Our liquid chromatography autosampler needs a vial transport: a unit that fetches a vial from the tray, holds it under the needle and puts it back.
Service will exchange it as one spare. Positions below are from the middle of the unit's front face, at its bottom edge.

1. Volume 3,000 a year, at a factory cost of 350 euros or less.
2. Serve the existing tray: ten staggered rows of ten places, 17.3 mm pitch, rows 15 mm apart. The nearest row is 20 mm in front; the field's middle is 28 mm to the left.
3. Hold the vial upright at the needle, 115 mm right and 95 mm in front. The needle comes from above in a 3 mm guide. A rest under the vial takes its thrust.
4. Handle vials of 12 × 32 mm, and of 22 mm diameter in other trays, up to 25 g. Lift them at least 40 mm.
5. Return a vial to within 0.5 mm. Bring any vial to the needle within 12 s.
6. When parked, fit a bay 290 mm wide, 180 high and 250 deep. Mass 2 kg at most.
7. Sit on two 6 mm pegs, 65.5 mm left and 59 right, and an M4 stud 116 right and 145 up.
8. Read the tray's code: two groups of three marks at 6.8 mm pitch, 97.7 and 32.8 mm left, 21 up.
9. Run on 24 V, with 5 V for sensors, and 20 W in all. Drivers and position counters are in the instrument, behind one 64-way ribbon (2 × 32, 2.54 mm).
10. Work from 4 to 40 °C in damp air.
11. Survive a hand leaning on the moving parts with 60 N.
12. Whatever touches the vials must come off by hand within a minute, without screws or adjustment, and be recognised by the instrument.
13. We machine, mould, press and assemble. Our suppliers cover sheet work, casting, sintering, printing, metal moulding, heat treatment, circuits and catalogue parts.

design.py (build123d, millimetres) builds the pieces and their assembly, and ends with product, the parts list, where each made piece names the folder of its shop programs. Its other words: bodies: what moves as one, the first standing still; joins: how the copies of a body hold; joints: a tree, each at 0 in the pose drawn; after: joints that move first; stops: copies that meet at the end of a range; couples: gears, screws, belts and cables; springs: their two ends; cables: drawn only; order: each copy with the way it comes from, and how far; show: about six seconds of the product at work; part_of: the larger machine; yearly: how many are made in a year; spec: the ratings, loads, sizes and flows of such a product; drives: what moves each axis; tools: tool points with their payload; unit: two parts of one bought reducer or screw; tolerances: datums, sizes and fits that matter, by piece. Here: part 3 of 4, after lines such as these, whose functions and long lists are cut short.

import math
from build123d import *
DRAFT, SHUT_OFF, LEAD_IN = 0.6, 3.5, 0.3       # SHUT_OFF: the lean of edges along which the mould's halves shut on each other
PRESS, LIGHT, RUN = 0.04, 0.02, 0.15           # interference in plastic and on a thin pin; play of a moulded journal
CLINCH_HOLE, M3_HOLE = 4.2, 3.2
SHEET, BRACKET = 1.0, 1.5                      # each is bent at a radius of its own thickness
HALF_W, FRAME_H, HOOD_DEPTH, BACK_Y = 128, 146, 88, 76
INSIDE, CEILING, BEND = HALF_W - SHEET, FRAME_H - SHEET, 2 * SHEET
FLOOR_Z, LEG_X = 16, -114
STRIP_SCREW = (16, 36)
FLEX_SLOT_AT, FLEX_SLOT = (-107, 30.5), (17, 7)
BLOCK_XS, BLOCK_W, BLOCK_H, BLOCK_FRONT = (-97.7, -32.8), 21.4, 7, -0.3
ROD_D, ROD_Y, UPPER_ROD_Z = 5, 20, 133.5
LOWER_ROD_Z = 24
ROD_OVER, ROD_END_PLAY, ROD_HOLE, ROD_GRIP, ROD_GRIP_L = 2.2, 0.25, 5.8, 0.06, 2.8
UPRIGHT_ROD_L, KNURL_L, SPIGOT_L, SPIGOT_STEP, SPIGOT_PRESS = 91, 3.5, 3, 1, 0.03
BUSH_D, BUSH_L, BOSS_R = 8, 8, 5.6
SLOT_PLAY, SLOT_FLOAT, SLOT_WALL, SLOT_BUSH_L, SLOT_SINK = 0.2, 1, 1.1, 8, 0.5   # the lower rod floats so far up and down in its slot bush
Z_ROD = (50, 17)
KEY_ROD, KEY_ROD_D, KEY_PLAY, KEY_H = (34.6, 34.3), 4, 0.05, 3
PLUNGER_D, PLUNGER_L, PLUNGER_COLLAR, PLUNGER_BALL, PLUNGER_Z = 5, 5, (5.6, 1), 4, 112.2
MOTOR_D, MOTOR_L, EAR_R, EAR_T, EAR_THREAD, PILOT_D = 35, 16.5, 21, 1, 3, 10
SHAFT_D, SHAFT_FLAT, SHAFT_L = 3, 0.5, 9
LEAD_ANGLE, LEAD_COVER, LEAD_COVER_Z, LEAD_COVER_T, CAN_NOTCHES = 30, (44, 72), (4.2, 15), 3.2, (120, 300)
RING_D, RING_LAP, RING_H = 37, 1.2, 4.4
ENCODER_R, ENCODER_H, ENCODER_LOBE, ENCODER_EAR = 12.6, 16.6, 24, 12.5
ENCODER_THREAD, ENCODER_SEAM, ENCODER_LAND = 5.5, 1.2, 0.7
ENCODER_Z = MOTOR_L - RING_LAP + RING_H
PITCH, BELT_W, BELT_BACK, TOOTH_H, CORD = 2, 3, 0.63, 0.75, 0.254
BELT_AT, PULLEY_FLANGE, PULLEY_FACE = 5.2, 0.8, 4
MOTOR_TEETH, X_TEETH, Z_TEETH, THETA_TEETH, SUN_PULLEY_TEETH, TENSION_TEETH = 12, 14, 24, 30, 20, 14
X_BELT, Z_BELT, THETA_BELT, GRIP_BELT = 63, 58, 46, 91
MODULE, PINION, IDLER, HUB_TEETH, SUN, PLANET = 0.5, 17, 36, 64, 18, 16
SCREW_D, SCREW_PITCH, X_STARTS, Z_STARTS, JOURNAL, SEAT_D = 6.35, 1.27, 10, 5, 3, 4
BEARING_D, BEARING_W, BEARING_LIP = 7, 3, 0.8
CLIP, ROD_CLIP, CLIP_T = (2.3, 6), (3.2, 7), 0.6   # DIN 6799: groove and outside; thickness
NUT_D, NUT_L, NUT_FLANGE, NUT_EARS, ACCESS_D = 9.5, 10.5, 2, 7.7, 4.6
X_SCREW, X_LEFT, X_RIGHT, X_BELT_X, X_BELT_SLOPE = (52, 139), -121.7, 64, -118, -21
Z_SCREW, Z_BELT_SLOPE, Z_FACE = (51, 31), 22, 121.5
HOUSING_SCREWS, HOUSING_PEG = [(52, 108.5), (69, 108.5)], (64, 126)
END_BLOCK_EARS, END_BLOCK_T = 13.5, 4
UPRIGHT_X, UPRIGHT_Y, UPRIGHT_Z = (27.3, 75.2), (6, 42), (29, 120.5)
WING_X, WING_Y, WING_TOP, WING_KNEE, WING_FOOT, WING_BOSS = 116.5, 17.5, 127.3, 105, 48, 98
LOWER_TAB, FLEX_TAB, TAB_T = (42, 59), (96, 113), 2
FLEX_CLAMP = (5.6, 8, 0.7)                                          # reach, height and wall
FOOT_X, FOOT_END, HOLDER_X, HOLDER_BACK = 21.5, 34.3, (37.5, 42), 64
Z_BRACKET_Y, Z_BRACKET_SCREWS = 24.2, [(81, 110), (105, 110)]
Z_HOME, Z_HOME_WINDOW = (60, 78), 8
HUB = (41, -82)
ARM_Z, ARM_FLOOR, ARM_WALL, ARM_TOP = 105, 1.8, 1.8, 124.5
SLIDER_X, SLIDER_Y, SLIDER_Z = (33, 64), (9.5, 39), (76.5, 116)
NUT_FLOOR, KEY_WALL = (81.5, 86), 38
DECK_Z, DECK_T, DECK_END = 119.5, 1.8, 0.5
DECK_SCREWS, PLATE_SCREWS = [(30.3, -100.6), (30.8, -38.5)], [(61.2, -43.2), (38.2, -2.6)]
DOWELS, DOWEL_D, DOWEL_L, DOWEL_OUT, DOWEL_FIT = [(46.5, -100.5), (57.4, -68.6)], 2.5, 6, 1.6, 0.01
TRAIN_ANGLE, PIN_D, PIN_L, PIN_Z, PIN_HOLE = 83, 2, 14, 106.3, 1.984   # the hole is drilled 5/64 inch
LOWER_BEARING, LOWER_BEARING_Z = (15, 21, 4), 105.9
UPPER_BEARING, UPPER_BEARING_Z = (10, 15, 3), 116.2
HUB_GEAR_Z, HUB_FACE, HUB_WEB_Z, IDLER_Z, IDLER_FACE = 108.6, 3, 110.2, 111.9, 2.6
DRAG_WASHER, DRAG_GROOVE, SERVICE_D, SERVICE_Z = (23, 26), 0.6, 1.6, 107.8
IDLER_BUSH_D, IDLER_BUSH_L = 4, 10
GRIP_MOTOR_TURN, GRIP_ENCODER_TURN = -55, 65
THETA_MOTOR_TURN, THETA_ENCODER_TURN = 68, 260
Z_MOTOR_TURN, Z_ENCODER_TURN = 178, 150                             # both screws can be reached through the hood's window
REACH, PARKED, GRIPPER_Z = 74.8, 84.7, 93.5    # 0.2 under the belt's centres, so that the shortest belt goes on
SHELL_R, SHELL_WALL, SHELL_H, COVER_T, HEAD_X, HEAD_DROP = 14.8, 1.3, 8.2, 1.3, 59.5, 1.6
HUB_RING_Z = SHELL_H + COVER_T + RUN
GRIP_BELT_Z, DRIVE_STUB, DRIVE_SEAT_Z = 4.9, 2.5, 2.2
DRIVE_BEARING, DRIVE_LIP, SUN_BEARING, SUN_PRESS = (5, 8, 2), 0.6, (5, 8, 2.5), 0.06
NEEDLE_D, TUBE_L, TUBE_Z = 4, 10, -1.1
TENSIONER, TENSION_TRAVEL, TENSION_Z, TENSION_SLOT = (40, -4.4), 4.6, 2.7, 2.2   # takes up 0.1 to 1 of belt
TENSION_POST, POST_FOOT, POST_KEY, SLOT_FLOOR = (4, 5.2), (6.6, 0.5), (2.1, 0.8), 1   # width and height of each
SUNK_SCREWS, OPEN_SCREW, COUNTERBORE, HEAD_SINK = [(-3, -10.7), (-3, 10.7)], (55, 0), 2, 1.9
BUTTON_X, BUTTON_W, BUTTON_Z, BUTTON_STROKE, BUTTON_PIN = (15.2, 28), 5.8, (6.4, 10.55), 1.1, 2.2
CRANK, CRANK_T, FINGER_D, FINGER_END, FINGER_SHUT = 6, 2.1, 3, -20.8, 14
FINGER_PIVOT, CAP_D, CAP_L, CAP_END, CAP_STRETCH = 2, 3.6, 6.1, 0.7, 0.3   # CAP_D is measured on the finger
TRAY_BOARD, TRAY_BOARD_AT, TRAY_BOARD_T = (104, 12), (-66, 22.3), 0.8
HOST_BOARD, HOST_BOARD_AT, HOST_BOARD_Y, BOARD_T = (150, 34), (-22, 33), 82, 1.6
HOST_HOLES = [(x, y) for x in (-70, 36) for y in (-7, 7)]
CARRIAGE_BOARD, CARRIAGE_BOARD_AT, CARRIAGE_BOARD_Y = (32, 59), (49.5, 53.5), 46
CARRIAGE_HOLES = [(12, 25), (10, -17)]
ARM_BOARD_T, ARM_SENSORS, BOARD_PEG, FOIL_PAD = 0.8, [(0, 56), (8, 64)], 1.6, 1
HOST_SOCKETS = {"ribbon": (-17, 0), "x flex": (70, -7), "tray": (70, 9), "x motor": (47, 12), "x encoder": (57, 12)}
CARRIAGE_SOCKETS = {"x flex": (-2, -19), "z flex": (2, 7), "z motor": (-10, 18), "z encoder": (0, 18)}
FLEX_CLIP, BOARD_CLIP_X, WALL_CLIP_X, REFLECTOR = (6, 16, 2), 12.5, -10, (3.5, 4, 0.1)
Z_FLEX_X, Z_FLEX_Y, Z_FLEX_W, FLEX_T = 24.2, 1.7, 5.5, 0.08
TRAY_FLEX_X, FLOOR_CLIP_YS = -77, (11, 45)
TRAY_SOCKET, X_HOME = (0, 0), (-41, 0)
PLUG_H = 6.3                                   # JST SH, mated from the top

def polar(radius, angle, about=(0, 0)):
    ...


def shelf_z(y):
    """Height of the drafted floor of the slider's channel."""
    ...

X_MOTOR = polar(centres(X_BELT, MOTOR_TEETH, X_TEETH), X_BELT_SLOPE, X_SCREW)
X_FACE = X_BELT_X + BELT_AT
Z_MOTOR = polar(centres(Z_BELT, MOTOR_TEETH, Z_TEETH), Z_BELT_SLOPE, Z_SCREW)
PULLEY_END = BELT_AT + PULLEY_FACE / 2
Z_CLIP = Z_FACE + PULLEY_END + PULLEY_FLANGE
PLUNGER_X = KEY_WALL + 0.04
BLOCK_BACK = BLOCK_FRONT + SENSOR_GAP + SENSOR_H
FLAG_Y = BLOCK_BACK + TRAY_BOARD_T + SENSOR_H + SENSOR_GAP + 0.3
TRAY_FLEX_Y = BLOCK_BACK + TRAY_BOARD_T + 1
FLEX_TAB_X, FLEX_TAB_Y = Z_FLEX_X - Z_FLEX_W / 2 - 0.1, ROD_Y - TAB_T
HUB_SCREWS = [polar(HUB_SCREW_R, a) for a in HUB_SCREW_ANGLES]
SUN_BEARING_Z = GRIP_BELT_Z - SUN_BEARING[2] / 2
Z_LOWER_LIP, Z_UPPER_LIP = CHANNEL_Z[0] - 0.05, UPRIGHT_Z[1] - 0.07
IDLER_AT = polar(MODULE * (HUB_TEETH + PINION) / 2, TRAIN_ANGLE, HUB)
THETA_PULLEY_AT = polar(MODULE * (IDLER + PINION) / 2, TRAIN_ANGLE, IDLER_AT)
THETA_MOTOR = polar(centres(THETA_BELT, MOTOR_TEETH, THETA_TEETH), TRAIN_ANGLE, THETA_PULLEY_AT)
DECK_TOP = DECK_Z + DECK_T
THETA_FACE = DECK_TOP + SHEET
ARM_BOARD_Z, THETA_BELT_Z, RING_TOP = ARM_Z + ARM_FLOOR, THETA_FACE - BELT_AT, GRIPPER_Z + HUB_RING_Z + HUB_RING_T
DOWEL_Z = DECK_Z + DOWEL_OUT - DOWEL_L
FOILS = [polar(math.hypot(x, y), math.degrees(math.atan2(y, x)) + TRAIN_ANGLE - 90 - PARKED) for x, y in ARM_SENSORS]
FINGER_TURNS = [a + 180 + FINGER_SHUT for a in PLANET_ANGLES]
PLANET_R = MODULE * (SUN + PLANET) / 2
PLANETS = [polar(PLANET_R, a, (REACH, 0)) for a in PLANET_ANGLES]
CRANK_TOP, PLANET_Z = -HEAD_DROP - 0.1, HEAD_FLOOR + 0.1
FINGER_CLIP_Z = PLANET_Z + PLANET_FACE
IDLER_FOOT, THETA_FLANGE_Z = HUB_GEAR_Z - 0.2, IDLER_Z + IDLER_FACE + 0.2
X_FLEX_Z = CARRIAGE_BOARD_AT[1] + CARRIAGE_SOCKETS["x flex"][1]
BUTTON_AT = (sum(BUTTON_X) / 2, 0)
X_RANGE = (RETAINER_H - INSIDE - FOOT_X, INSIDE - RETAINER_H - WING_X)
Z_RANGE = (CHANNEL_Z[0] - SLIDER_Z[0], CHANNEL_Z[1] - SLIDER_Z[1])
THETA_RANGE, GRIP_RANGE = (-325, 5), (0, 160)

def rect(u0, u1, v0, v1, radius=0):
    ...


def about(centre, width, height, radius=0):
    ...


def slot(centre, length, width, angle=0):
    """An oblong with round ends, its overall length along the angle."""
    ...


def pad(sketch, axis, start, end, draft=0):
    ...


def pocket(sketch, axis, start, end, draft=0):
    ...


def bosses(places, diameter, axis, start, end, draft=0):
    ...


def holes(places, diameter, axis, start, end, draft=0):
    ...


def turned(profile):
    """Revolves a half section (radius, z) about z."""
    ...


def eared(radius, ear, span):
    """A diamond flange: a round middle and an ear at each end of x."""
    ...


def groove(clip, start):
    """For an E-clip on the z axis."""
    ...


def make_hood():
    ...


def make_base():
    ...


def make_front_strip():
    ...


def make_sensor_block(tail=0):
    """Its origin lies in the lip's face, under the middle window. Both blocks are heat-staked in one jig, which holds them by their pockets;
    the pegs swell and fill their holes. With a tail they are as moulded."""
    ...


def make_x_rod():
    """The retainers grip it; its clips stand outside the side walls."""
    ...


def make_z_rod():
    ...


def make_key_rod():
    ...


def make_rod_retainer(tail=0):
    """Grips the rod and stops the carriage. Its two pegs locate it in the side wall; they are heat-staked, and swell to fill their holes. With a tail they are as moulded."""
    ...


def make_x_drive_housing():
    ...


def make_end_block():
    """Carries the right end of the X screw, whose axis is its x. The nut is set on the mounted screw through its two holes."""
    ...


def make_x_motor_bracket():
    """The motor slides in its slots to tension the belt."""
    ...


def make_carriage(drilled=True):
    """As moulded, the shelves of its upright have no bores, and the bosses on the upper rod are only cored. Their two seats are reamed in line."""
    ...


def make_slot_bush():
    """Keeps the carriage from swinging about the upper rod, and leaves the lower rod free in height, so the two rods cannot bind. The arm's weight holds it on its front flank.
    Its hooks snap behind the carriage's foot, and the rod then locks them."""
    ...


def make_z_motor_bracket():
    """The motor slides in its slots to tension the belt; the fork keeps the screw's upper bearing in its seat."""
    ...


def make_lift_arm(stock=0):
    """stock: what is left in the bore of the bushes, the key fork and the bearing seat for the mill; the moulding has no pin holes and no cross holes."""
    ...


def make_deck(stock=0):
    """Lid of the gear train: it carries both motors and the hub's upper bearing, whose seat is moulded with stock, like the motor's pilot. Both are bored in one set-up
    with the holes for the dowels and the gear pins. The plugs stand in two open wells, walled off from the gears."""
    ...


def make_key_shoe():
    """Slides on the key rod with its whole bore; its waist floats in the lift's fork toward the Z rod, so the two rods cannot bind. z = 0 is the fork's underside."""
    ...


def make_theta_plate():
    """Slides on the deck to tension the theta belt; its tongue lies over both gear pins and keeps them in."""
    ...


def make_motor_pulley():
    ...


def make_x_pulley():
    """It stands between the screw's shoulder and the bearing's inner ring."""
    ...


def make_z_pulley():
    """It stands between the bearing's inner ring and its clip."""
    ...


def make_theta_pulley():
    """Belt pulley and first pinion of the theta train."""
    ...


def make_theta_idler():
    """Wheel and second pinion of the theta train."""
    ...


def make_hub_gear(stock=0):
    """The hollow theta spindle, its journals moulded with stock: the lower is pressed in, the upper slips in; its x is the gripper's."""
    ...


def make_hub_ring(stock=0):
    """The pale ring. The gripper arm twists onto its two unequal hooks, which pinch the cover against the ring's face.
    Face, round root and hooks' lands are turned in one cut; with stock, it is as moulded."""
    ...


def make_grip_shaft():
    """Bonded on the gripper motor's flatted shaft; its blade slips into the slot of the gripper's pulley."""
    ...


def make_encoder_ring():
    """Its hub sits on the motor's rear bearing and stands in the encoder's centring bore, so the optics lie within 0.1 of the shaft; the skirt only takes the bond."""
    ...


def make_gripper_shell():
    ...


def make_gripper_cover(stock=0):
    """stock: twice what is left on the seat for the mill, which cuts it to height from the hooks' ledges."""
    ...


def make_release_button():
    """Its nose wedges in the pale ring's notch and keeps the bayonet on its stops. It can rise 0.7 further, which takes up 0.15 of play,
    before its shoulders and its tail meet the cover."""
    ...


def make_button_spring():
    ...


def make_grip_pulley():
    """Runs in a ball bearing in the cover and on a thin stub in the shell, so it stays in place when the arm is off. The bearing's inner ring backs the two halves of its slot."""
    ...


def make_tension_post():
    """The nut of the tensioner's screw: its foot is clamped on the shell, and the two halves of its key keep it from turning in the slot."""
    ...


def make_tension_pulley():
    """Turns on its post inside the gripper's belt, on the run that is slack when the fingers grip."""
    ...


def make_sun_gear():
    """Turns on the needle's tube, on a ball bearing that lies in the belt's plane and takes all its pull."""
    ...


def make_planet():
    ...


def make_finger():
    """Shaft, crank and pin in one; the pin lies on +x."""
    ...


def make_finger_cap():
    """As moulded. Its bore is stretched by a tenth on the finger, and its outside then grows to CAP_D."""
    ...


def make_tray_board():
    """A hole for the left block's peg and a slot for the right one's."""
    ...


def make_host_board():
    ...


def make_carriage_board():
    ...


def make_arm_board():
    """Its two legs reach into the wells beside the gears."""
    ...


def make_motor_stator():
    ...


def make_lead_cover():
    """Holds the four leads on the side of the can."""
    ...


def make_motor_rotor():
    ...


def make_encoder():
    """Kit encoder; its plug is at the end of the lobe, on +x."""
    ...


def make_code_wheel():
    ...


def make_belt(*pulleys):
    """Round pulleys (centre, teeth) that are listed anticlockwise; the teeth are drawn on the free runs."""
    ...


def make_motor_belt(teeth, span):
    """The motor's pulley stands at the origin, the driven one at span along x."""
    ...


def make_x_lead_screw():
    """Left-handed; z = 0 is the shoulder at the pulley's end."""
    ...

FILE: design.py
def make_z_lead_screw():
    low, high, top = Z_LOWER_LIP + BEARING_LIP, Z_UPPER_LIP + BEARING_LIP - BEARING_W, Z_CLIP + CLIP_T + 1
    with BuildPart() as screw:
        turned([(0, low - BEARING_W), (JOURNAL / 2, low - BEARING_W), (JOURNAL / 2, low), (SEAT_D / 2, low), (SEAT_D / 2, low + 0.5), (SCREW_D / 2, low + 0.5),
                (SCREW_D / 2, high - 0.5), (SEAT_D / 2, high - 0.5), (SEAT_D / 2, high), (JOURNAL / 2, high), (JOURNAL / 2, top), (0, top)])
        pocket(rect(JOURNAL / 2 - SHAFT_FLAT, 3, -3, 3), "z", high + BEARING_W, top)
        groove(CLIP, Z_CLIP)
    return screw.part


def make_lead_nut():
    """Its flange bears at z = 0, its body points up; the wide holes let it be set on the screw."""
    with BuildPart() as nut:
        pad(eared(5.2, 2.7, NUT_EARS), "z", -NUT_FLANGE, 0)
        bosses([(0, 0)], NUT_D, "z", 0, NUT_L - NUT_FLANGE)
        holes([(side * NUT_EARS, 0) for side in (-1, 1)], 2.9, "z", -NUT_FLANGE, 0)
        holes([(0, 0)], SCREW_D + 0.1, "z", -NUT_FLANGE, NUT_L)
    return nut.part


def make_rings(bore, outside, width, lip=0):
    """Inner and outer ring of a ball bearing; a flange lies at the top."""
    a, b = bore / 2 + (outside - bore) * 0.16, outside / 2 - (outside - bore) * 0.16
    with BuildPart() as inner:
        turned([(bore / 2, 0), (a, 0), (a, width), (bore / 2, width)])
    with BuildPart() as outer:
        flange = [(outside / 2, width - lip), (outside / 2 + 0.55, width - lip), (outside / 2 + 0.55, width)] if lip else [(outside / 2, width)]
        turned([(b, 0), (outside / 2, 0), *flange, (b, width), (b, width - 0.3), (a + 0.03, width - 0.3), (a + 0.03, 0.3), (b, 0.3)])
    return inner.part, outer.part


def make_sleeve(bore, outside, length):
    with BuildPart() as sleeve:
        turned(rect(bore / 2, outside / 2, 0, length))
    return sleeve.part


def make_key_plunger():
    """Its collar bears at z = 0; the ball is drawn pressed in by the key rod."""
    (collar, height), r, tip = PLUNGER_COLLAR, PLUNGER_BALL / 2, PLUNGER_X - KEY_ROD[0] - KEY_ROD_D / 2
    with BuildPart() as plunger:
        turned([(0, -PLUNGER_L), (PLUNGER_D / 2 - LEAD_IN, -PLUNGER_L), (PLUNGER_D / 2, LEAD_IN - PLUNGER_L), (PLUNGER_D / 2, 0), (collar / 2, 0), (collar / 2, height), (0, height)])
        with Locations((0, 0, tip - r)):
            Sphere(r)
    return plunger.part


def make_clinch_nut():
    with BuildPart() as nut:
        turned([(1.25, -0.9), (CLINCH_HOLE / 2, -0.9), (CLINCH_HOLE / 2, 0), (3.15, 0), (3.15, 1.5), (1.25, 1.5)])
    return nut.part


def make_clip(bore, outside):
    """E-clip, open toward +x."""
    mouth = 0.42 * bore
    with BuildPart() as clip:
        turned(rect(bore / 2, outside / 2, 0, CLIP_T))
        pocket([(0, -mouth), (bore / 4, -mouth), (outside / 2, -1.35 * mouth), (outside / 2, 1.35 * mouth), (bore / 4, mouth), (0, mouth)], "z", 0, CLIP_T)
    return clip.part


def make_grommet():
    """Oblong along y; its groove lies between z = 0 and the sheet's thickness."""
    length, width = FLEX_SLOT
    with BuildPart() as grommet:
        pad(slot((0, 0), length, width, 90), "z", 0, SHEET)
        for start in (-0.8, SHEET):
            pad(slot((0, 0), length + 1.6, width + 1.6, 90), "z", start, start + 0.8)
        pocket(slot((0, 0), length - 2, width - 2, 90), "z", -1, 2 * SHEET)
    return grommet.part


def make_flex_clip():
    """The flex runs along x and is pushed under the tongue from +y."""
    width, length, height = FLEX_CLIP
    with BuildPart() as clip:
        pad(about((0, 0), width, length), "z", 0, height)
        pocket(rect(1.5 - length / 2, length / 2, height / 2 - 0.15, height / 2 + 0.15), "x", -width, width)
    return clip.part


def make_flex_clamp():
    """Edge clip, pushed on toward +x: its back lies at x = 0, and its jaws squeeze the tab (y from 0) with the flex on it."""
    reach, height, wall = FLEX_CLAMP
    with BuildPart() as clip:
        pad([(-wall, -FLEX_T - wall, wall), (reach, -FLEX_T - wall), (reach, TAB_T + wall), (-wall, TAB_T + wall, wall)], "z", 0, height)
        pocket([(0, -FLEX_T), (reach - 0.4, -FLEX_T), (reach, -FLEX_T - 0.3), (reach, TAB_T + 0.3), (reach - 0.4, TAB_T), (0, TAB_T)], "z", 0, height)
    return clip.part


def make_reflector():
    with BuildPart() as foil:
        pad(about((0, 0), *REFLECTOR[:2]), "z", 0, REFLECTOR[2])
    return foil.part


def make_pin(diameter, length):
    with BuildPart() as pin:
        Cylinder(diameter / 2, length, align=(Align.CENTER, Align.CENTER, Align.MIN))
        chamfer(pin.edges().filter_by(GeomType.CIRCLE), 0.2)
    return pin.part


def make_screw(d, length, head, height, point=False):
    """Pan head with a cross recess."""
    tip = [(0.1 * d, -length), (d / 2, 0.8 * d - length)] if point else [(0.38 * d, -length), (d / 2, 0.12 * d - length)]
    with BuildPart() as screw:
        turned([(0, -length), *tip, (d / 2, 0), (head / 2, 0), (head / 2, height, 0.55 * height), (0, height)])
        for size in ((0.55 * head, 0.14 * head), (0.14 * head, 0.55 * head)):
            pocket(about((0, 0), *size), "z", 0.35 * height, height)
    return screw.part


def make_button_screw(d, length, head, height):
    """Button head with a hexagon socket."""
    with BuildPart() as screw:
        turned([(0, -length), (0.38 * d, -length), (d / 2, 0.12 * d - length), (d / 2, 0), (head / 2, 0), (head / 2, 0.25), (0.36 * head, height, 1.5), (0, height)])
        pocket([polar(0.385 * d, a) for a in range(0, 360, 60)], "z", 0.35 * height, height)
    return screw.part


# Places

def facing(x, y, z, way, turn=0):
    """A place whose z points along way."""
    tilt = {"+z": Rot(0, 0, 0), "-z": Rot(180, 0, 0), "+x": Plane.YZ.location, "-x": Plane.YZ.location * Rot(180, 0, 0), "+y": Rot(90, 0, 0) * Rot(0, 180, 0), "-y": Rot(90, 0, 0)}[way]
    return Pos(x, y, z) * tilt * Rot(0, 0, turn)


def meshed(turn, teeth, toward, mate):
    """How a gear that lies in the direction toward must be turned to mesh with one that is turned by turn."""
    return (toward + 180 + 180 / mate + (toward - turn) * teeth / mate) % 360


GRIPPER = facing(*HUB, GRIPPER_Z, "+z", PARKED)
MOTORS = [facing(X_FACE, *X_MOTOR, "+x", -90), facing(*Z_MOTOR, Z_FACE, "-z", -Z_MOTOR_TURN), facing(*THETA_MOTOR, THETA_FACE, "+z", THETA_MOTOR_TURN), facing(*HUB, DECK_TOP, "+z", GRIP_MOTOR_TURN)]
ENCODERS = [motor * Pos(0, 0, ENCODER_Z) * Rot(0, 0, turn) for motor, turn in zip(MOTORS, (0, Z_MOTOR_TURN - Z_ENCODER_TURN, THETA_ENCODER_TURN - THETA_MOTOR_TURN, GRIP_ENCODER_TURN - GRIP_MOTOR_TURN))]
X_NUT = facing(HOLDER_X[1] - 0.1, *X_SCREW, "-x")
Z_NUT = facing(*Z_SCREW, NUT_FLOOR[0], "+z")
SCREW_BEARINGS = [facing(X_LEFT - BEARING_W, *X_SCREW, "+x"), facing(X_RIGHT + BEARING_W, *X_SCREW, "-x"),
                  *(Pos(*Z_SCREW, lip + BEARING_LIP - BEARING_W) for lip in (Z_LOWER_LIP, Z_UPPER_LIP))]
END_BLOCK = Pos(X_RIGHT + BEARING_LIP + END_BLOCK_T / 2, *X_SCREW)
IDLER_TURN = meshed(PARKED, HUB_TEETH, TRAIN_ANGLE, PINION)
FINGERS = [GRIPPER * Pos(*p) * Rot(0, 0, turn) for p, turn in zip(PLANETS, FINGER_TURNS)]
SUN_TURN = meshed(FINGER_TURNS[0], PLANET, 0, SUN)
TRAY_PLACE = facing(TRAY_BOARD_AT[0], BLOCK_BACK + TRAY_BOARD_T, TRAY_BOARD_AT[1], "-y")
HOST_PLACE = facing(HOST_BOARD_AT[0], HOST_BOARD_Y, HOST_BOARD_AT[1], "+y")
CARRIAGE_PLACE = facing(CARRIAGE_BOARD_AT[0], CARRIAGE_BOARD_Y, CARRIAGE_BOARD_AT[1], "+y")
ARM_PLACE = facing(*HUB, ARM_BOARD_Z, "+z", TRAIN_ANGLE - 90)

MOTOR_SCREWS = [motor * Pos(side * EAR_R, 0, -grip) * Rot(180, 0, 0) for motor, grip in zip(MOTORS, (BRACKET, BRACKET, SHEET, DECK_T)) for side in (-1, 1)]
ENCODER_SCREWS = [encoder * Pos(0, side * ENCODER_EAR, -1.3) * Rot(180, 0, 0) for encoder in ENCODERS for side in (-1, 1)]
RETAINERS = [facing(-side * INSIDE, ROD_Y, z, way, turn) for z, turn in ((UPPER_ROD_Z, 180), (LOWER_ROD_Z, 0)) for side, way in ((1, "+x"), (-1, "-x"))]
ROD_CLIPS = [place * Pos(0, 0, -SHEET - ROD_END_PLAY - CLIP_T) * Rot(0, 0, 90) for place in RETAINERS]
PULLEY_CLIPS = [*(motor * Pos(0, 0, -PULLEY_END - CLIP_T) for motor in MOTORS[:3]), Pos(*Z_SCREW, Z_CLIP)]
FLEX_CLIPS = [facing(WALL_CLIP_X, BACK_Y, X_FLEX_Z, "-y"),
              *(CARRIAGE_PLACE * Pos(side * BOARD_CLIP_X, CARRIAGE_SOCKETS[flex][1], BOARD_T) for side, flex in ((-1, "x flex"), (1, "z flex"))),
              *(facing(TRAY_FLEX_X, y, FLOOR_Z, "+z", 90) for y in FLOOR_CLIP_YS)]
SLIDER_BACK = Pos(0, SLIDER_Y[1], ARM_Z) * Rot(-DRAFT, 0, 0)
REFLECTORS = [facing(UPRIGHT_X[0] + 3, FLAG_Y, TRAY_BOARD_AT[1] + X_HOME[1], "-y"), SLIDER_BACK * facing(Z_HOME[0], 0, Z_HOME[1] + 1 - ARM_Z, "+y"),
              *(GRIPPER * Pos(*p, SHELL_H + COVER_T + FOIL_PAD) for p in FOILS)]
BUSHES = [facing(UPRIGHT_X[0] + 0.2, ROD_Y, UPPER_ROD_Z, "+x"), facing(WING_X - 0.2, ROD_Y, UPPER_ROD_Z, "-x"),
          facing(*Z_ROD, SLIDER_Z[1], "-z"), facing(*Z_ROD, SLIDER_Z[0], "+z")]

if __name__ == "__main__":
    retainer, block, x_rod, ring, pulley = make_rod_retainer(), make_sensor_block(), make_x_rod(), make_encoder_ring(), make_motor_pulley()
    stator, rotor, lead_cover, encoder, code_wheel = make_motor_stator(), make_motor_rotor(), make_lead_cover(), make_encoder(), make_code_wheel()
    finger, planet, cap, lead_nut, pin = make_finger(), make_planet(), make_finger_cap(), make_lead_nut(), make_pin(PIN_D, PIN_L)
    screw_inner, screw_outer = make_rings(JOURNAL, BEARING_D, BEARING_W, BEARING_LIP)
    lower_inner, lower_outer = make_rings(*LOWER_BEARING)
    upper_inner, upper_outer = make_rings(*UPPER_BEARING)
    drive_inner, drive_outer = make_rings(*DRIVE_BEARING, DRIVE_LIP)
    sun_inner, sun_outer = make_rings(*SUN_BEARING)
    bush, standoff, clinch_nut = make_sleeve(ROD_D + 0.03, BUSH_D, BUSH_L), make_sleeve(3, CLINCH_HOLE, HOST_BOARD_Y - BACK_Y), make_clinch_nut()
    short_screw, long_screw, large_screw = make_screw(2.2, 6.5, 4.2, 1.8, True), make_screw(2.2, 9.5, 4.2, 1.8, True), make_screw(2.9, 9.5, 5.5, 2.4, True)
    m2_screw, m25_screw, m3_screw, motor_screw = make_screw(2, 6, 4, 1.6), make_screw(2.5, 4, 5, 2.1), make_screw(3, 5, 5.6, 2.4), make_button_screw(3, 5, 5.7, 1.65)
    clip, rod_clip, flex_clip, reflector, dowel = make_clip(*CLIP), make_clip(*ROD_CLIP), make_flex_clip(), make_reflector(), make_pin(DOWEL_D, DOWEL_L)
    upward = Rot(180, 0, 0)
    assembly = Compound(children=[
        Location() * make_hood(),  # Hood-1
        Location() * make_base(),  # Base-1
        Location() * make_front_strip(),  # Front strip-1
        *[facing(side * (INSIDE - SHEET), *STRIP_SCREW, way) * clinch_nut for side, way in ((-1, "+x"), (1, "-x"))],  # Clinch nut
        *[facing(side * HALF_W, *STRIP_SCREW, way) * m25_screw for side, way in ((-1, "-x"), (1, "+x"))],  # Strip screw
        *[Pos(x, 0, 0) * block for x in BLOCK_XS],  # Sensor block
        TRAY_PLACE * make_tray_board(),  # Tray board-1
        HOST_PLACE * make_host_board(),  # Host board-1
        *[HOST_PLACE * Pos(*p, BACK_Y - HOST_BOARD_Y) * standoff for p in HOST_HOLES],  # Standoff
        *[HOST_PLACE * Pos(*p, BOARD_T) * m3_screw for p in HOST_HOLES],  # Host board screw
        *[facing(-HALF_W - ROD_OVER, ROD_Y, z, "+x") * x_rod for z in (UPPER_ROD_Z, LOWER_ROD_Z)],  # X rod
        *[place * retainer for place in RETAINERS],  # Rod retainer
        *[place * rod_clip for place in ROD_CLIPS],  # Rod clip
        Location() * make_x_drive_housing(),  # X drive housing-1
        END_BLOCK * make_end_block(),  # End block-1
        *[facing(-HALF_W, *p, "-x") * large_screw for p in HOUSING_SCREWS],  # Housing screw
        *[END_BLOCK * Pos(0, side * END_BLOCK_EARS, FRAME_H - X_SCREW[1]) * large_screw for side in (-1, 1)],  # Housing screw
        Location() * make_x_motor_bracket(),  # X motor bracket-1
        facing(X_LEFT, *X_SCREW, "+x") * make_x_lead_screw(),  # X lead screw-1
        X_NUT * lead_nut,  # X nut-1
        facing(X_BELT_X, *X_SCREW, "-x") * make_x_pulley(),  # X pulley-1
        facing(X_BELT_X, *X_MOTOR, "+x", X_BELT_SLOPE + 180) * make_motor_belt(X_TEETH, math.dist(X_MOTOR, X_SCREW)),  # X belt-1
        *[place * screw_inner for place in SCREW_BEARINGS],  # Screw bearing inner
        *[place * screw_outer for place in SCREW_BEARINGS],  # Screw bearing outer
        *[place * stator for place in MOTORS],  # Motor stator
        *[place * rotor for place in MOTORS],  # Motor rotor
        *[place * lead_cover for place in MOTORS],  # Lead cover
        *[place * motor_screw for place in MOTOR_SCREWS],  # Motor screw
        *[place * Pos(0, 0, -BELT_AT) * pulley for place in MOTORS[:3]],  # Motor pulley
        *[place * Pos(0, 0, -RING_H) * ring for place in ENCODERS],  # Encoder ring
        *[place * encoder for place in ENCODERS],  # Encoder
        *[place * code_wheel for place in ENCODERS],  # Code wheel
        *[place * m2_screw for place in ENCODER_SCREWS],  # Encoder screw
        Location() * make_carriage(),  # Carriage-1
        *[place * bush for place in BUSHES],  # Bush
        facing(FOOT_X + SLOT_SINK, ROD_Y, LOWER_ROD_Z, "+x") * make_slot_bush(),  # Slot bush-1
        *[place * Pos(side * NUT_EARS, 0, -NUT_FLANGE) * upward * short_screw for place in (X_NUT, Z_NUT) for side in (-1, 1)],  # Nut screw
        Pos(*Z_ROD, shelf_z(Z_ROD[1] + ROD_D / 2) - SPIGOT_L) * make_z_rod(),  # Z rod-1
        Pos(*KEY_ROD, shelf_z(KEY_ROD[1] + KEY_ROD_D / 2) - SPIGOT_L) * make_key_rod(),  # Key rod-1
        Pos(*Z_SCREW) * make_z_lead_screw(),  # Z lead screw-1
        Z_NUT * lead_nut,  # Z nut-1
        Pos(*Z_SCREW, Z_FACE + BELT_AT) * make_z_pulley(),  # Z pulley-1
        *[place * clip for place in PULLEY_CLIPS],  # Pulley clip
        facing(*Z_MOTOR, Z_FACE + BELT_AT, "+z", Z_BELT_SLOPE + 180) * make_motor_belt(Z_TEETH, math.dist(Z_MOTOR, Z_SCREW)),  # Z belt-1
        Location() * make_z_motor_bracket(),  # Z motor bracket-1
        *[facing(x, Z_BRACKET_Y + BRACKET, z, "+y") * short_screw for x, z in Z_BRACKET_SCREWS],  # Bracket screw
        CARRIAGE_PLACE * make_carriage_board(),  # Carriage board-1
        *[CARRIAGE_PLACE * Pos(*p, BOARD_T) * short_screw for p in CARRIAGE_HOLES],  # Carriage board screw
        Location() * make_lift_arm(),  # Lift arm-1
        facing(PLUNGER_X, KEY_ROD[1], PLUNGER_Z, "-x") * make_key_plunger(),  # Key plunger-1
        Pos(*KEY_ROD, ARM_Z) * make_key_shoe(),  # Key shoe-1
        ARM_PLACE * make_arm_board(),  # Arm board-1
        Pos(*HUB, LOWER_BEARING_Z) * lower_inner,  # Lower hub bearing inner-1
        Pos(*HUB, LOWER_BEARING_Z) * lower_outer,  # Lower hub bearing outer-1
        Pos(*HUB, UPPER_BEARING_Z) * upper_inner,  # Upper hub bearing inner-1
        Pos(*HUB, UPPER_BEARING_Z) * upper_outer,  # Upper hub bearing outer-1
        facing(*HUB, 0, "+z", PARKED) * make_hub_gear(),  # Hub gear-1
        *[Pos(*p, PIN_Z) * pin for p in (IDLER_AT, THETA_PULLEY_AT)],  # Gear pin
        facing(*IDLER_AT, 0, "+z", IDLER_TURN) * make_theta_idler(),  # Theta idler-1
        Pos(*IDLER_AT, IDLER_FOOT) * make_sleeve(PIN_D + 0.03, IDLER_BUSH_D, IDLER_BUSH_L),  # Idler bush-1
        facing(*THETA_PULLEY_AT, 0, "+z", meshed(IDLER_TURN, IDLER, TRAIN_ANGLE, PINION)) * make_theta_pulley(),  # Theta pulley-1
        facing(*THETA_MOTOR, THETA_BELT_Z, "+z", TRAIN_ANGLE + 180) * make_motor_belt(THETA_TEETH, math.dist(THETA_MOTOR, THETA_PULLEY_AT)),  # Theta belt-1
        *[Pos(*p, DOWEL_Z) * dowel for p in DOWELS],  # Deck dowel
        Location() * make_deck(),  # Deck-1
        Location() * make_theta_plate(),  # Theta plate-1
        *[Pos(*p, z) * long_screw for places, z in ((DECK_SCREWS, DECK_TOP), (PLATE_SCREWS, THETA_FACE)) for p in places],  # Deck screw
        Pos(*HUB, RING_TOP) * make_sleeve(*DRAG_WASHER, ARM_Z + DRAG_GROOVE - RING_TOP),  # Drag washer-1
        GRIPPER * make_hub_ring(),  # Hub ring-1
        *[GRIPPER * Pos(*p, HUB_RING_Z + HEAD_SINK) * upward * short_screw for p in HUB_SCREWS],  # Hub screw
        GRIPPER * make_grip_shaft(),  # Grip shaft-1
        GRIPPER * make_gripper_shell(),  # Gripper shell-1
        GRIPPER * make_gripper_cover(),  # Gripper cover-1
        *[GRIPPER * Pos(*p, z) * upward * short_screw for places, z in ((SUNK_SCREWS, COUNTERBORE), ([OPEN_SCREW], 0)) for p in places],  # Gripper screw
        GRIPPER * make_release_button(),  # Release button-1
        GRIPPER * Pos(*BUTTON_AT, SHELL_WALL) * make_button_spring(),  # Button spring-1
        GRIPPER * make_grip_pulley(),  # Grip pulley-1
        GRIPPER * Pos(0, 0, SHELL_H - DRIVE_LIP + DRIVE_BEARING[2]) * upward * drive_inner,  # Drive bearing inner-1
        GRIPPER * Pos(0, 0, SHELL_H - DRIVE_LIP + DRIVE_BEARING[2]) * upward * drive_outer,  # Drive bearing outer-1
        GRIPPER * Pos(0, 0, GRIP_BELT_Z) * make_belt(((0, 0), MOTOR_TEETH), (TENSIONER, TENSION_TEETH), ((REACH, 0), SUN_PULLEY_TEETH)),  # Grip belt-1
        GRIPPER * Pos(*TENSIONER, TENSION_Z) * make_tension_post(),  # Tension post-1
        GRIPPER * Pos(*TENSIONER, TENSION_Z - SLOT_FLOOR) * upward * m2_screw,  # Tension screw-1
        GRIPPER * Pos(*TENSIONER, TENSION_Z + POST_FOOT[1] + 0.1) * make_tension_pulley(),  # Tension pulley-1
        GRIPPER * Pos(REACH, 0) * Rot(0, 0, SUN_TURN) * make_sun_gear(),  # Sun gear-1
        GRIPPER * Pos(REACH, 0, TUBE_Z) * make_sleeve(NEEDLE_D, SUN_BEARING[0] - LIGHT, TUBE_L),  # Needle tube-1
        GRIPPER * Pos(REACH, 0, SUN_BEARING_Z) * sun_inner,  # Sun bearing inner-1
        GRIPPER * Pos(REACH, 0, SUN_BEARING_Z) * sun_outer,  # Sun bearing outer-1
        *[place * Pos(0, 0, PLANET_Z) * planet for place in FINGERS],  # Planet
        *[place * finger for place in FINGERS],  # Finger
        *[place * Pos(CRANK, 0, FINGER_END) * cap for place in FINGERS],  # Finger cap
        *[place * Pos(0, 0, FINGER_CLIP_Z) * Rot(0, 0, 180) * clip for place in FINGERS],  # Finger clip
        facing(FLEX_SLOT_AT[0], BACK_Y, FLEX_SLOT_AT[1], "+y") * make_grommet(),  # Grommet-1
        *[place * flex_clip for place in FLEX_CLIPS],  # Flex clip
        Pos(FLEX_TAB_X, FLEX_TAB_Y, FLEX_TAB[0] + 1) * make_flex_clamp(),  # Flex clamp-1
        *[place * reflector for place in REFLECTORS],  # Reflector
    ])


def spot(place, x=0, y=0, z=0):
    return [round(v, 3) for v in (place * Pos(x, y, z)).position]


def copies(name, *numbers):
    return [f"{name}-{n}" for n in numbers]


def made(name, material, finish, **more):
    return {name: {"folder": name.lower().replace(" ", "_"), "material": material, "finish": finish, **more}}


def bought(names, what, **more):
    return {name: {"bought": what, **more} for name in names.split(", ")}


def tapped(d, pitch, places, depth):
    return [{"male": False, "d": d, "pitch": pitch, "from": [*p, 0], "to": [*p, depth]} for p in places]


def hinge(name, on, at, axis, **more):
    return {"name": name, "type": "hinge", "on": on, "moves": name, "at": at, "axis": axis, **more}


def put(what, way=None, travel=40, **more):
    return {"put": [what] if isinstance(what, str) else what, **({"from": way, "travel": travel} if way else {}), **more}


def group(name, *steps):
    return {"group": name, "steps": list(steps)}


def along(place, x=0, y=0, z=0):
    """A move in a place's own axes."""
    return [round(a - b, 3) for a, b in zip(spot(place, x, y, z), spot(place))]


def grip_angle(opening):
    """The turn of the fingers that leaves a circle of this diameter between their caps."""
    r = (opening + CAP_D) / 2
    return round(math.degrees(math.acos((PLANET_R**2 + CRANK**2 - r**2) / (2 * PLANET_R * CRANK))) - FINGER_SHUT)


def motor_unit(n, name, back):
    """A motor with its encoder aligned on the back; they are changed as one spare."""
    front = [-v for v in back]
    drive = [put(f"Motor pulley-{n}", front), put(f"Pulley clip-{n}", along(MOTORS[n - 1], -1), 6)] if n < 4 else [put("Grip shaft-1", front)]
    return [group(f"{name} encoder", put(f"Encoder ring-{n}"), put([f"Encoder-{n}", f"Code wheel-{n}"], back), put(copies("Encoder screw", 2 * n - 1, 2 * n), front)),
            group(f"{name} motor", put([f"Motor stator-{n}", f"Motor rotor-{n}", f"Lead cover-{n}"]), put(f"@{name} encoder", back), *drive)]


def bearing(n):
    return [f"Screw bearing inner-{n}", f"Screw bearing outer-{n}"]


def cable(d, finish, *runs):
    """Runs of (body, points); each point's direction is that between its neighbours."""
    through = []
    for body, points in runs:
        for k, point in enumerate(points):
            way = (Vector(points[min(k + 1, len(points) - 1)]) - Vector(points[max(k - 1, 0)])).normalized()
            through.append([body, list(point), [round(v, 3) for v in way]])
    return {"d": d, "finish": finish, "through": through}


def plugged(board, socket, top):
    """A lead's last stretch, straight down through its plug."""
    return [spot(board, *socket, top + rise) for rise in (PLUG_H + 1.5, PLUG_H, 2.5)]


def motor_leads(body, motor, turns, way, board, socket, top, row=(1, 0)):
    """Four wires that leave the can, pass round it by turns, and go to their plug, whose contacts lie along row."""
    leads = []
    for k, colour in enumerate(("yellow", "orange", "brown", "black")):
        height, side = LEAD_COVER_Z[0] + 2 + 2.2 * k, k - 1.5
        start = [spot(motor, *polar(MOTOR_D / 2 + (1.3 if turn else 0), LEAD_ANGLE + turn), height) for turn in (0, *turns)]
        run = [[v + side * s for v, s in zip(point, spread)] for point, spread in way]
        leads.append(cable(0.9, f"{colour} plastic", (body, start + run + plugged(board, (socket[0] + side * row[0], socket[1] + side * row[1]), top))))
    return leads


def through_grommet(socket, side):
    """A flex's way from its socket on the host board to the inside of the back wall."""
    x, z = FLEX_SLOT_AT[0] + side, FLEX_SLOT_AT[1]
    return [*(spot(HOST_PLACE, socket[0] + out, socket[1], BOARD_T + 1) for out in (2, 8)), (x, BACK_Y + 3.5, z), (x, BACK_Y - 2, z)]


def encoder_lead(body, encoder, way, board, socket, top):
    return cable(1.2, "grey plastic", (body, [spot(encoder, ENCODER_LOBE + out, 0, 4) for out in (-4, 0)] + way + plugged(board, socket, top)))


LEFT, RIGHT, FRONT, REAR, UP, DOWN = [-1, 0, 0], [1, 0, 0], [0, -1, 0], [0, 1, 0], [0, 0, 1], [0, 0, -1]
# The seats are in PBT, which keeps its size in the damp of a cooled sampler
STEEL, FILLED, ACETAL, BLACK, AMBER = "stainless steel 304", "PBT-GF30", "acetal (POM)", "black plastic", "#c4702a plastic"
STEPPER = "can-stack stepper motor PM35S-048, 48 steps, flatted and grooved shaft, 24 V 0.4 A, 20 mNm running, 35 holding"
OPTICS = "optical kit encoder, 2 channels, 500 lines, base with centring bore 11, 5 V 0.1 W"
X_UNIT, Z_UNIT = "lead screw 6.35 x 12.7 left-hand, ends machined, with flanged nut", "lead screw 6.35 x 6.35, PTFE-coated, ends machined, with flanged nut"
VIAL_AT = spot(GRIPPER, REACH, 0, FINGER_END + 2)
UNDER_COVER = (12, 24, 36, 48)

product = {
    "name": "Autosampler vial transport",
    "yearly": 3000,
    "part_of": "liquid chromatography autosampler",
    "pieces": {
        **made("Hood", STEEL, "stainless steel"), **made("Base", STEEL, "stainless steel"), **made("Front strip", STEEL, "stainless steel"),
        **made("X motor bracket", STEEL, "stainless steel"), **made("Z motor bracket", STEEL, "stainless steel"), **made("Theta plate", STEEL, "stainless steel"),
        **made("X rod", "stainless steel 420", "polished stainless steel"), **made("Z rod", "stainless steel 420", "polished stainless steel"),
        **made("Key rod", "stainless steel 420", "blackened steel"), **made("Key shoe", ACETAL, BLACK), **made("Grip shaft", "stainless steel 303", "stainless steel"),
        **made("Tension post", "stainless steel 303", "stainless steel", threads=tapped(2, 0.4, [(0, 0)], TENSION_POST[1])),
        **made("Sensor block", FILLED, BLACK, set=True), **made("Rod retainer", ACETAL, BLACK, set=True), **made("X drive housing", FILLED, BLACK), **made("End block", FILLED, BLACK),
        **made("Carriage", FILLED, BLACK), **made("Slot bush", ACETAL, BLACK), **made("Lift arm", FILLED, BLACK), **made("Deck", FILLED, BLACK), **made("Encoder ring", FILLED, BLACK),
        **made("Motor pulley", ACETAL, BLACK), **made("X pulley", ACETAL, BLACK), **made("Z pulley", ACETAL, BLACK),
        **made("Theta pulley", ACETAL, "white plastic"), **made("Theta idler", "sintered steel", "steel"), **made("Hub gear", FILLED, BLACK),
        **made("Hub ring", FILLED, "#b9b8b2 plastic"), **made("Gripper shell", FILLED, BLACK), **made("Gripper cover", FILLED, BLACK),
        **made("Release button", ACETAL, BLACK), **made("Button spring", STEEL, "stainless steel"), **made("Grip pulley", ACETAL, BLACK), **made("Tension pulley", ACETAL, BLACK),
        **made("Sun gear", ACETAL, BLACK), **made("Planet", "PA6", "#e6dfc8 plastic"), **made("Finger", "stainless steel 420", "stainless steel"),
        **made("Finger cap", "silicone", "#74b043 rubber"),
        **made("Tray board", "FR4", AMBER), **made("Host board", "FR4", AMBER), **made("Carriage board", "FR4", AMBER), **made("Arm board", "FR4", AMBER),
        **bought("Motor stator", STEPPER, finish="zinc steel", material="steel", grams=68, threads=tapped(3, 0.5, [(-EAR_R, 0), (EAR_R, 0)], EAR_THREAD)),
        **bought("Motor rotor", STEPPER, finish="stainless steel", material="steel", grams=14), **bought("Lead cover", STEPPER, finish=BLACK, material="PA6", grams=0.2),
        **bought("Encoder", OPTICS, finish=BLACK, material="PC", grams=9, threads=tapped(2, 0.4, [(0, -ENCODER_EAR), (0, ENCODER_EAR)], ENCODER_THREAD)),
        **bought("Code wheel", OPTICS, finish="aluminium", material="aluminium", grams=1),
        **bought("X lead screw", X_UNIT, finish="stainless steel", material="stainless steel 303", grams=37),
        **bought("X nut", X_UNIT, finish=BLACK, material=ACETAL, grams=1),
        **bought("Z lead screw", Z_UNIT, finish="blackened steel", material="stainless steel 303", grams=19),
        **bought("Z nut", Z_UNIT, finish=BLACK, material=ACETAL, grams=1),

        **{f"{name} belt": {"bought": f"timing belt 2GT-{PITCH * teeth}-{BELT_W}", "finish": "#6b563e rubber", "material": "TPU", "grams": teeth / 120}
           for name, teeth in (("X", X_BELT), ("Z", Z_BELT), ("Theta", THETA_BELT), ("Grip", GRIP_BELT))},
        **bought("Screw bearing inner, Screw bearing outer", "flanged ball bearing F683ZZ 3x7x3", finish="stainless steel", material="steel"),
        **bought("Lower hub bearing inner, Lower hub bearing outer", "ball bearing 6702 15x21x4", finish="stainless steel", material="steel"),
        **bought("Upper hub bearing inner, Upper hub bearing outer", "ball bearing 6700 10x15x3", finish="stainless steel", material="steel"),
        **bought("Bush", "sintered bronze bush 5x8x8, knurled outside", finish="bronze", material="sintered bronze"),   # drawn plain
        **bought("Idler bush", "sintered bronze bush 2x4x10", finish="bronze", material="sintered bronze"),   # pressed in on a 2.03 mandrel, which sizes its bore
        **bought("Key plunger", "press-in spring plunger 5 x 6, acetal ball, stroke 1, 4.5 to 9 N", finish="stainless steel", material=STEEL, grams=0.6),
        **bought("Drag washer", "wave spring washer 23 x 26 x 0.35, 3 waves, 1.95 free, 21 N at 0.85", finish="stainless steel", material="stainless spring steel 301", grams=0.3),   # drawn as its envelope
        **bought("Drive bearing inner, Drive bearing outer", "flanged ball bearing MF85 5x8x2", finish="stainless steel", material="steel"),
        **bought("Sun bearing inner, Sun bearing outer", "ball bearing MR85ZZ 5x8x2.5", finish="stainless steel", material="steel"),
        **bought("Needle tube", "hollow dowel 5 h8 x 10, bore 4", finish="stainless steel", material=STEEL),
        **bought("Flex clamp", "push-on edge clip 8 wide, for 1.8 to 2.4", finish=BLACK, material="PA6"),
        **bought("Grommet", "oblong grommet 17 x 7 for 1 mm sheet", finish="black rubber", material="rubber"),
        **bought("Flex clip", "self-adhesive flat-cable clip 14", finish="white plastic", material="PA6"),
        **bought("Reflector", "self-adhesive aluminium foil label", finish="aluminium", material="aluminium"),
        **bought("Gear pin", "ISO2338 2x14"), **bought("Deck dowel", "ISO2338 2.5x6"), **bought("Pulley clip, Finger clip", "DIN6799 2.3"), **bought("Rod clip", "DIN6799 3.2"),
        **bought("Clinch nut", "CLINCH M2.5", finish="stainless steel", material="stainless steel 420"),
        **bought("Standoff", "STANDOFF M3x6", finish="stainless steel", material="stainless steel 420"),
        # the machine screws carry a thread-locking patch
        **bought("Strip screw", "ISO7045 M2.5x4"), **bought("Motor screw", "ISO7380 M3x5"), **bought("Encoder screw, Tension screw", "ISO7045 M2x6"), **bought("Host board screw", "ISO7045 M3x5"),
        **bought("Nut screw, Bracket screw, Carriage board screw, Hub screw, Gripper screw", "TAPPING 2.2x6.5"),
        **bought("Deck screw", "TAPPING 2.2x9.5"), **bought("Housing screw", "TAPPING 2.9x9.5"),
    },
    "bodies": {
        "frame": ["Hood-1"],
        "x rotor": ["Motor rotor-1", "Motor pulley-1", "Pulley clip-1", "Code wheel-1"],
        "x screw": ["X lead screw-1", "X pulley-1", *copies("Screw bearing inner", 1, 2)],
        "carriage": ["Carriage-1", *copies("Bush", 1, 2), "Slot bush-1", "X nut-1", *copies("Nut screw", 1, 2), "Z rod-1", "Key rod-1", *copies("Screw bearing outer", 3, 4), "Z belt-1",
                     "Z motor bracket-1", *copies("Bracket screw", 1, 2), "Motor stator-2", "Lead cover-2", *copies("Motor screw", 3, 4), "Encoder ring-2", "Encoder-2",
                     *copies("Encoder screw", 3, 4), "Carriage board-1", *copies("Carriage board screw", 1, 2), *copies("Flex clip", 2, 3), "Flex clamp-1", "Reflector-1"],
        "z rotor": ["Motor rotor-2", "Motor pulley-2", "Pulley clip-2", "Code wheel-2"],
        "z screw": ["Z lead screw-1", "Z pulley-1", "Pulley clip-4", *copies("Screw bearing inner", 3, 4)],
        "lift": ["Lift arm-1", *copies("Bush", 3, 4), "Key plunger-1", "Key shoe-1", "Drag washer-1", "Z nut-1", *copies("Nut screw", 3, 4), "Arm board-1", "Lower hub bearing outer-1", "Upper hub bearing outer-1",
                 *copies("Gear pin", 1, 2), *copies("Deck dowel", 1, 2), "Theta belt-1", "Deck-1", "Theta plate-1", *copies("Deck screw", 1, 2, 3, 4), *copies("Motor stator", 3, 4), *copies("Lead cover", 3, 4),
                 *copies("Motor screw", 5, 6, 7, 8), *copies("Encoder ring", 3, 4), *copies("Encoder", 3, 4), *copies("Encoder screw", 5, 6, 7, 8), "Reflector-2"],
        "theta rotor": ["Motor rotor-3", "Motor pulley-3", "Pulley clip-3", "Code wheel-3"],
        "theta pulley": ["Theta pulley-1"],
        "theta idler": ["Theta idler-1", "Idler bush-1"],
        "gripper": ["Hub gear-1", "Lower hub bearing inner-1", "Upper hub bearing inner-1", "Hub ring-1", *copies("Hub screw", 1, 2, 3, 4), "Gripper shell-1", "Gripper cover-1",
                    *copies("Gripper screw", 1, 2, 3), "Grip belt-1", "Tension post-1", "Tension screw-1", "Button spring-1", *copies("Reflector", 3, 4),
                    "Drive bearing outer-1", "Needle tube-1", "Sun bearing inner-1"],
        "release": ["Release button-1"],
        "grip rotor": ["Motor rotor-4", "Code wheel-4", "Grip shaft-1", "Grip pulley-1", "Drive bearing inner-1"],
        "sun": ["Sun gear-1", "Sun bearing outer-1"],
        "tension pulley": ["Tension pulley-1"],
        **{f"finger {n}": [f"Finger-{n}", f"Planet-{n}", f"Finger clip-{n}", f"Finger cap-{n}"] for n in (1, 2, 3)},
    },
    "joins": [
        ["Base-1", "Hood-1", "weld"], ["X motor bracket-1", "Base-1", "weld"],   # spot welds
        *[[f"Clinch nut-{n}", "Front strip-1", "press"] for n in (1, 2)], *[[f"Standoff-{n}", "Base-1", "press"] for n in (1, 2, 3, 4)],
        *[[f"Sensor block-{n}", "Base-1", "stake"] for n in (1, 2)], *[[f"Rod retainer-{n}", "Hood-1", "stake"] for n in (1, 2, 3, 4)], ["Grommet-1", "Base-1", "snap"],
        *[[f"X rod-{(n + 1) // 2}", f"Rod retainer-{n}", "press"] for n in (1, 2, 3, 4)], ["Flex clamp-1", "Carriage-1", "clamp"],
        # self-adhesive film, which peels off for service
        *[["Tray board-1", f"Sensor block-{n}", "glue"] for n in (1, 2)], ["Arm board-1", "Lift arm-1", "glue"],
        *[[f"Flex clip-{n}", on, "glue"] for n, on in enumerate(("Base-1", "Carriage board-1", "Carriage board-1", "Base-1", "Base-1"), 1)],
        *[[f"Reflector-{n}", on, "glue"] for n, on in enumerate(("Carriage-1", "Lift arm-1", "Gripper cover-1", "Gripper cover-1"), 1)],
        *[[f"Rod clip-{n}", f"X rod-{(n + 1) // 2}", "snap"] for n in (1, 2, 3, 4)], *[[f"Finger clip-{n}", f"Finger-{n}", "snap"] for n in (1, 2, 3)],
        *[[f"Pulley clip-{n}", f"Motor rotor-{n}", "snap"] for n in (1, 2, 3)], ["Pulley clip-4", "Z lead screw-1", "snap"],
        *[[f"Screw bearing outer-{n}", seat_in, "press"] for n, seat_in in enumerate(("X drive housing-1", "End block-1", "Carriage-1", "Carriage-1"), 1)],
        # push fits against the screws' shoulders
        *[[f"Screw bearing inner-{n}", f"{axis} lead screw-1", "press"] for n, axis in enumerate("XXZZ", 1)],
        ["X pulley-1", "X lead screw-1", "press"], ["Z pulley-1", "Z lead screw-1", "press"], *[[f"Motor pulley-{n}", f"Motor rotor-{n}", "press"] for n in (1, 2, 3)],
        ["Grip shaft-1", "Motor rotor-4", "glue"], *[[f"Encoder ring-{n}", f"Motor stator-{n}", "glue"] for n in (1, 2, 3, 4)],
        *[[f"Code wheel-{n}", f"Motor rotor-{n}", "press"] for n in (1, 2, 3, 4)],   # by the set screw in the kit's hub
        *[[f"Bush-{n}", "Carriage-1" if n < 3 else "Lift arm-1", "press"] for n in (1, 2, 3, 4)], ["Slot bush-1", "Carriage-1", "snap"],
        ["Idler bush-1", "Theta idler-1", "press"], ["Z rod-1", "Carriage-1", "press"], ["Key rod-1", "Carriage-1", "press"], *[[f"Gear pin-{n}", "Lift arm-1", "press"] for n in (1, 2)],
        ["Lower hub bearing outer-1", "Lift arm-1", "press"], ["Upper hub bearing outer-1", "Deck-1", "press"], *[[f"Deck dowel-{n}", "Lift arm-1", "press"] for n in (1, 2)],
        ["Drive bearing outer-1", "Gripper cover-1", "press"], ["Sun bearing outer-1", "Sun gear-1", "press"],
        ["Lower hub bearing inner-1", "Hub gear-1", "press"], ["Hub ring-1", "Hub gear-1", "press"], ["Key plunger-1", "Lift arm-1", "press"],
        *[[f"{part}-{n}", f"Finger-{n}", "press"] for n in (1, 2, 3) for part in ("Planet", "Finger cap")],
    ],
    "joints": [
        {"name": "x", "type": "slide", "on": "frame", "moves": "carriage", "at": [UPRIGHT_X[1], ROD_Y, UPPER_ROD_Z], "axis": RIGHT, "range": list(X_RANGE)},
        {"name": "z", "type": "slide", "on": "carriage", "moves": "lift", "at": [*Z_ROD, sum(SLIDER_Z) / 2], "axis": UP, "range": list(Z_RANGE), "after": {"theta": -90}},
        {**hinge("theta", "lift", [*HUB, HUB_GEAR_Z], UP, range=list(THETA_RANGE)), "moves": "gripper"},
        {**hinge("grip", "gripper", spot(FINGERS[0]), UP, range=list(GRIP_RANGE)), "moves": "finger 1"},
        hinge("x screw", "frame", [0, *X_SCREW], RIGHT), hinge("x rotor", "frame", spot(MOTORS[0]), RIGHT),
        hinge("z screw", "carriage", [*Z_SCREW, SLIDER_Z[0]], UP), hinge("z rotor", "carriage", spot(MOTORS[1]), UP),
        hinge("theta idler", "lift", [*IDLER_AT, IDLER_Z], UP), hinge("theta pulley", "lift", [*THETA_PULLEY_AT, IDLER_Z], UP), hinge("theta rotor", "lift", spot(MOTORS[2]), UP),
        hinge("sun", "gripper", spot(GRIPPER, REACH), UP), hinge("grip rotor", "gripper", spot(GRIPPER, 0, 0, GRIP_BELT_Z), UP),
        hinge("finger 2", "gripper", spot(FINGERS[1]), UP), hinge("finger 3", "gripper", spot(FINGERS[2]), UP), hinge("tension pulley", "gripper", spot(GRIPPER, *TENSIONER, GRIP_BELT_Z), UP),
        {"name": "release", "type": "slide", "on": "gripper", "moves": "release", "at": spot(GRIPPER, *BUTTON_AT, BUTTON_Z[0]), "axis": UP, "range": [-BUTTON_STROKE, 0]},
    ],
    "stops": [
        {"joint": "x", "at": X_RANGE[0], "between": ["Carriage-1", "Rod retainer-3"]}, {"joint": "x", "at": X_RANGE[1], "between": ["Carriage-1", "Rod retainer-2"]},
        *[{"joint": "z", "at": end, "between": ["Lift arm-1", "Carriage-1"]} for end in Z_RANGE],
        *[{"joint": "theta", "at": end, "between": ["Hub gear-1", "Lift arm-1"]} for end in THETA_RANGE],
        *[{"joint": "grip", "at": end, "between": ["Finger-1", "Gripper shell-1"]} for end in GRIP_RANGE],
        {"joint": "release", "at": -BUTTON_STROKE, "between": ["Release button-1", "Gripper shell-1"]}, {"joint": "release", "at": 0, "between": ["Release button-1", "Hub ring-1"]},
    ],
    "couples": [
        {"follows": "x screw", "drive": "x", "ratio": 360 / (X_STARTS * SCREW_PITCH), "between": ["X lead screw-1", "X nut-1"], "unit": True},
        {"follows": "x rotor", "drive": "x screw", "between": ["Motor pulley-1", "X pulley-1"], "belt": "X belt-1"},
        {"follows": "z screw", "drive": "z", "ratio": -360 / (Z_STARTS * SCREW_PITCH), "between": ["Z lead screw-1", "Z nut-1"], "unit": True},
        {"follows": "z rotor", "drive": "z screw", "between": ["Motor pulley-2", "Z pulley-1"], "belt": "Z belt-1"},
        {"follows": "theta idler", "drive": "theta", "ratio": -HUB_TEETH / PINION, "between": ["Theta idler-1", "Hub gear-1"]},
        {"follows": "theta pulley", "drive": "theta idler", "ratio": -IDLER / PINION, "between": ["Theta pulley-1", "Theta idler-1"]},
        {"follows": "theta rotor", "drive": "theta pulley", "between": ["Motor pulley-3", "Theta pulley-1"], "belt": "Theta belt-1"},
        {"follows": "sun", "drive": "grip", "ratio": -PLANET / SUN, "between": ["Sun gear-1", "Planet-1"]},
        *[{"follows": f"finger {n}", "drive": "sun", "ratio": -SUN / PLANET, "between": [f"Planet-{n}", "Sun gear-1"]} for n in (2, 3)],
        {"follows": "grip rotor", "drive": "sun", "between": ["Grip pulley-1", "Sun gear-1"], "belt": "Grip belt-1"},
        {"follows": "tension pulley", "drive": "sun", "between": ["Tension pulley-1", "Sun gear-1"], "belt": "Grip belt-1"},
    ],
    "springs": [{"copy": "Button spring-1", "from": ["gripper", spot(GRIPPER, *BUTTON_AT, SHELL_WALL)], "to": ["release", spot(GRIPPER, *BUTTON_AT, BUTTON_Z[0])]}],
    # 20 mNm running and 35 holding at the motor; lead screws 0.55 efficient, each belt or gear stage 0.93.
    # Theta comes to each place from one side, and the drag washer keeps its teeth on that flank: 64 mNm, against the gripper motor's 35.
    # The plunger holds the lift and its shoe on one flank of the key rod with 5 N, or 0.7 N at the vial. The gripper finds its zero on its shut stops, then has 3.2 degrees of lash.
    # At 5 N a run the gripper's bearings, stub and tensioner take 2 of the motor's 20 mNm, which leaves 23 at the fingers.
    "drives": [
        {"joint": "x", "by": ["Motor stator-1", "Motor rotor-1"], "rated": 5.9, "peak": 10, "speed": 100},
        {"joint": "z", "by": ["Motor stator-2", "Motor rotor-2"], "rated": 18, "peak": 32, "speed": 50},
        {"joint": "theta", "by": ["Motor stator-3", "Motor rotor-3"], "rated": 0.32, "peak": 0.55, "speed": 90},
        {"joint": "grip", "by": ["Motor stator-4", "Motor rotor-4"], "rated": 0.023, "peak": 0.04, "speed": 320, "with": "theta"},
    ],
    "tools": [{"on": "Gripper shell-1", "at": VIAL_AT, "payload_kg": 0.025}],
    # Rails, all from the host over the 64-way ribbon header on the host board; the drivers, the counters and the stop logic are the host's:
    #   eight chopped motor phases, 24 V 0.4 A each; +5 V 0.3 A for four encoders and ten reflective sensors
    # X motor, X encoder: own leads to the host board. Six tray sensors and X home: tray board, 10-way flex, clipped flat to the floor under the carriage.
    # Z motor, Z encoder: own leads to the carriage board, which carries Z home; 24-way flex, on edge, rolling along the back wall.
    # Theta and gripper motors and encoders: own leads to the arm board, which carries theta home and gripper identity; 16-way flex in a loop beside the upright.
    # The flexes are polyimide, cut to their ways, with one layer of 18 um rolled copper in the middle; their tails have the FH12 sockets' 0.5 pitch,
    # gold-plated contacts that face the board, and a polyimide stiffener on the back that makes them 0.3 thick over the last 4.
    # The 16-way one is necked to 5.5 between its tails, and rolls at 8, a hundred times its thickness, between the carriage's tab, where it is stuck and clamped, and the lift's.
    "cables": [
        *motor_leads("frame", MOTORS[0], (-12,), [((-100, 104, 90), RIGHT), ((-76, 102, 56), RIGHT), ((-70, 98, 46.5), RIGHT)], HOST_PLACE, HOST_SOCKETS["x motor"], BOARD_T, (-1, 0)),
        encoder_lead("frame", ENCODERS[0], [(-88, 99, 80), (-82, 99, 56), (-79.5, 97, 47)], HOST_PLACE, HOST_SOCKETS["x encoder"], BOARD_T),
        cable(FLEX_T, AMBER, ("frame", [spot(TRAY_PLACE, TRAY_SOCKET[0] - 3, TRAY_SOCKET[1], -1), (TRAY_FLEX_X + 3, TRAY_FLEX_Y, 22.3), (TRAY_FLEX_X, TRAY_FLEX_Y, 19.3), (TRAY_FLEX_X, TRAY_FLEX_Y + 1, 17.5),
                                        *(spot(FLEX_CLIPS[3], x, 0, 1) for x in (-4, 0, 3.5)), (TRAY_FLEX_X, 20, 16.5), (TRAY_FLEX_X, 34, 16.5), *(spot(FLEX_CLIPS[4], x, 0, 1) for x in (-4, 0, 4)),
                                        (TRAY_FLEX_X, 56, 16.5), (TRAY_FLEX_X - 6, 62, 16.5), (-100, 62, 16.5), (-103, 62, 16.7), (-108, 62, 21), (-108, 63, 27), (-108, 68, 30.5),
                                        *through_grommet(HOST_SOCKETS["tray"], -1)[::-1]])),
        cable(FLEX_T, AMBER, ("frame", [*through_grommet(HOST_SOCKETS["x flex"], 1), (-99, 70.5, 31), (-86, 74.5, 32), (-50, 75, X_FLEX_Z),
                                        *(spot(FLEX_CLIPS[0], x, 0, 1) for x in (-8, 8))]),
              ("carriage", [spot(FLEX_CLIPS[1], x, 0, 1) for x in (-10, 0, 8)])),
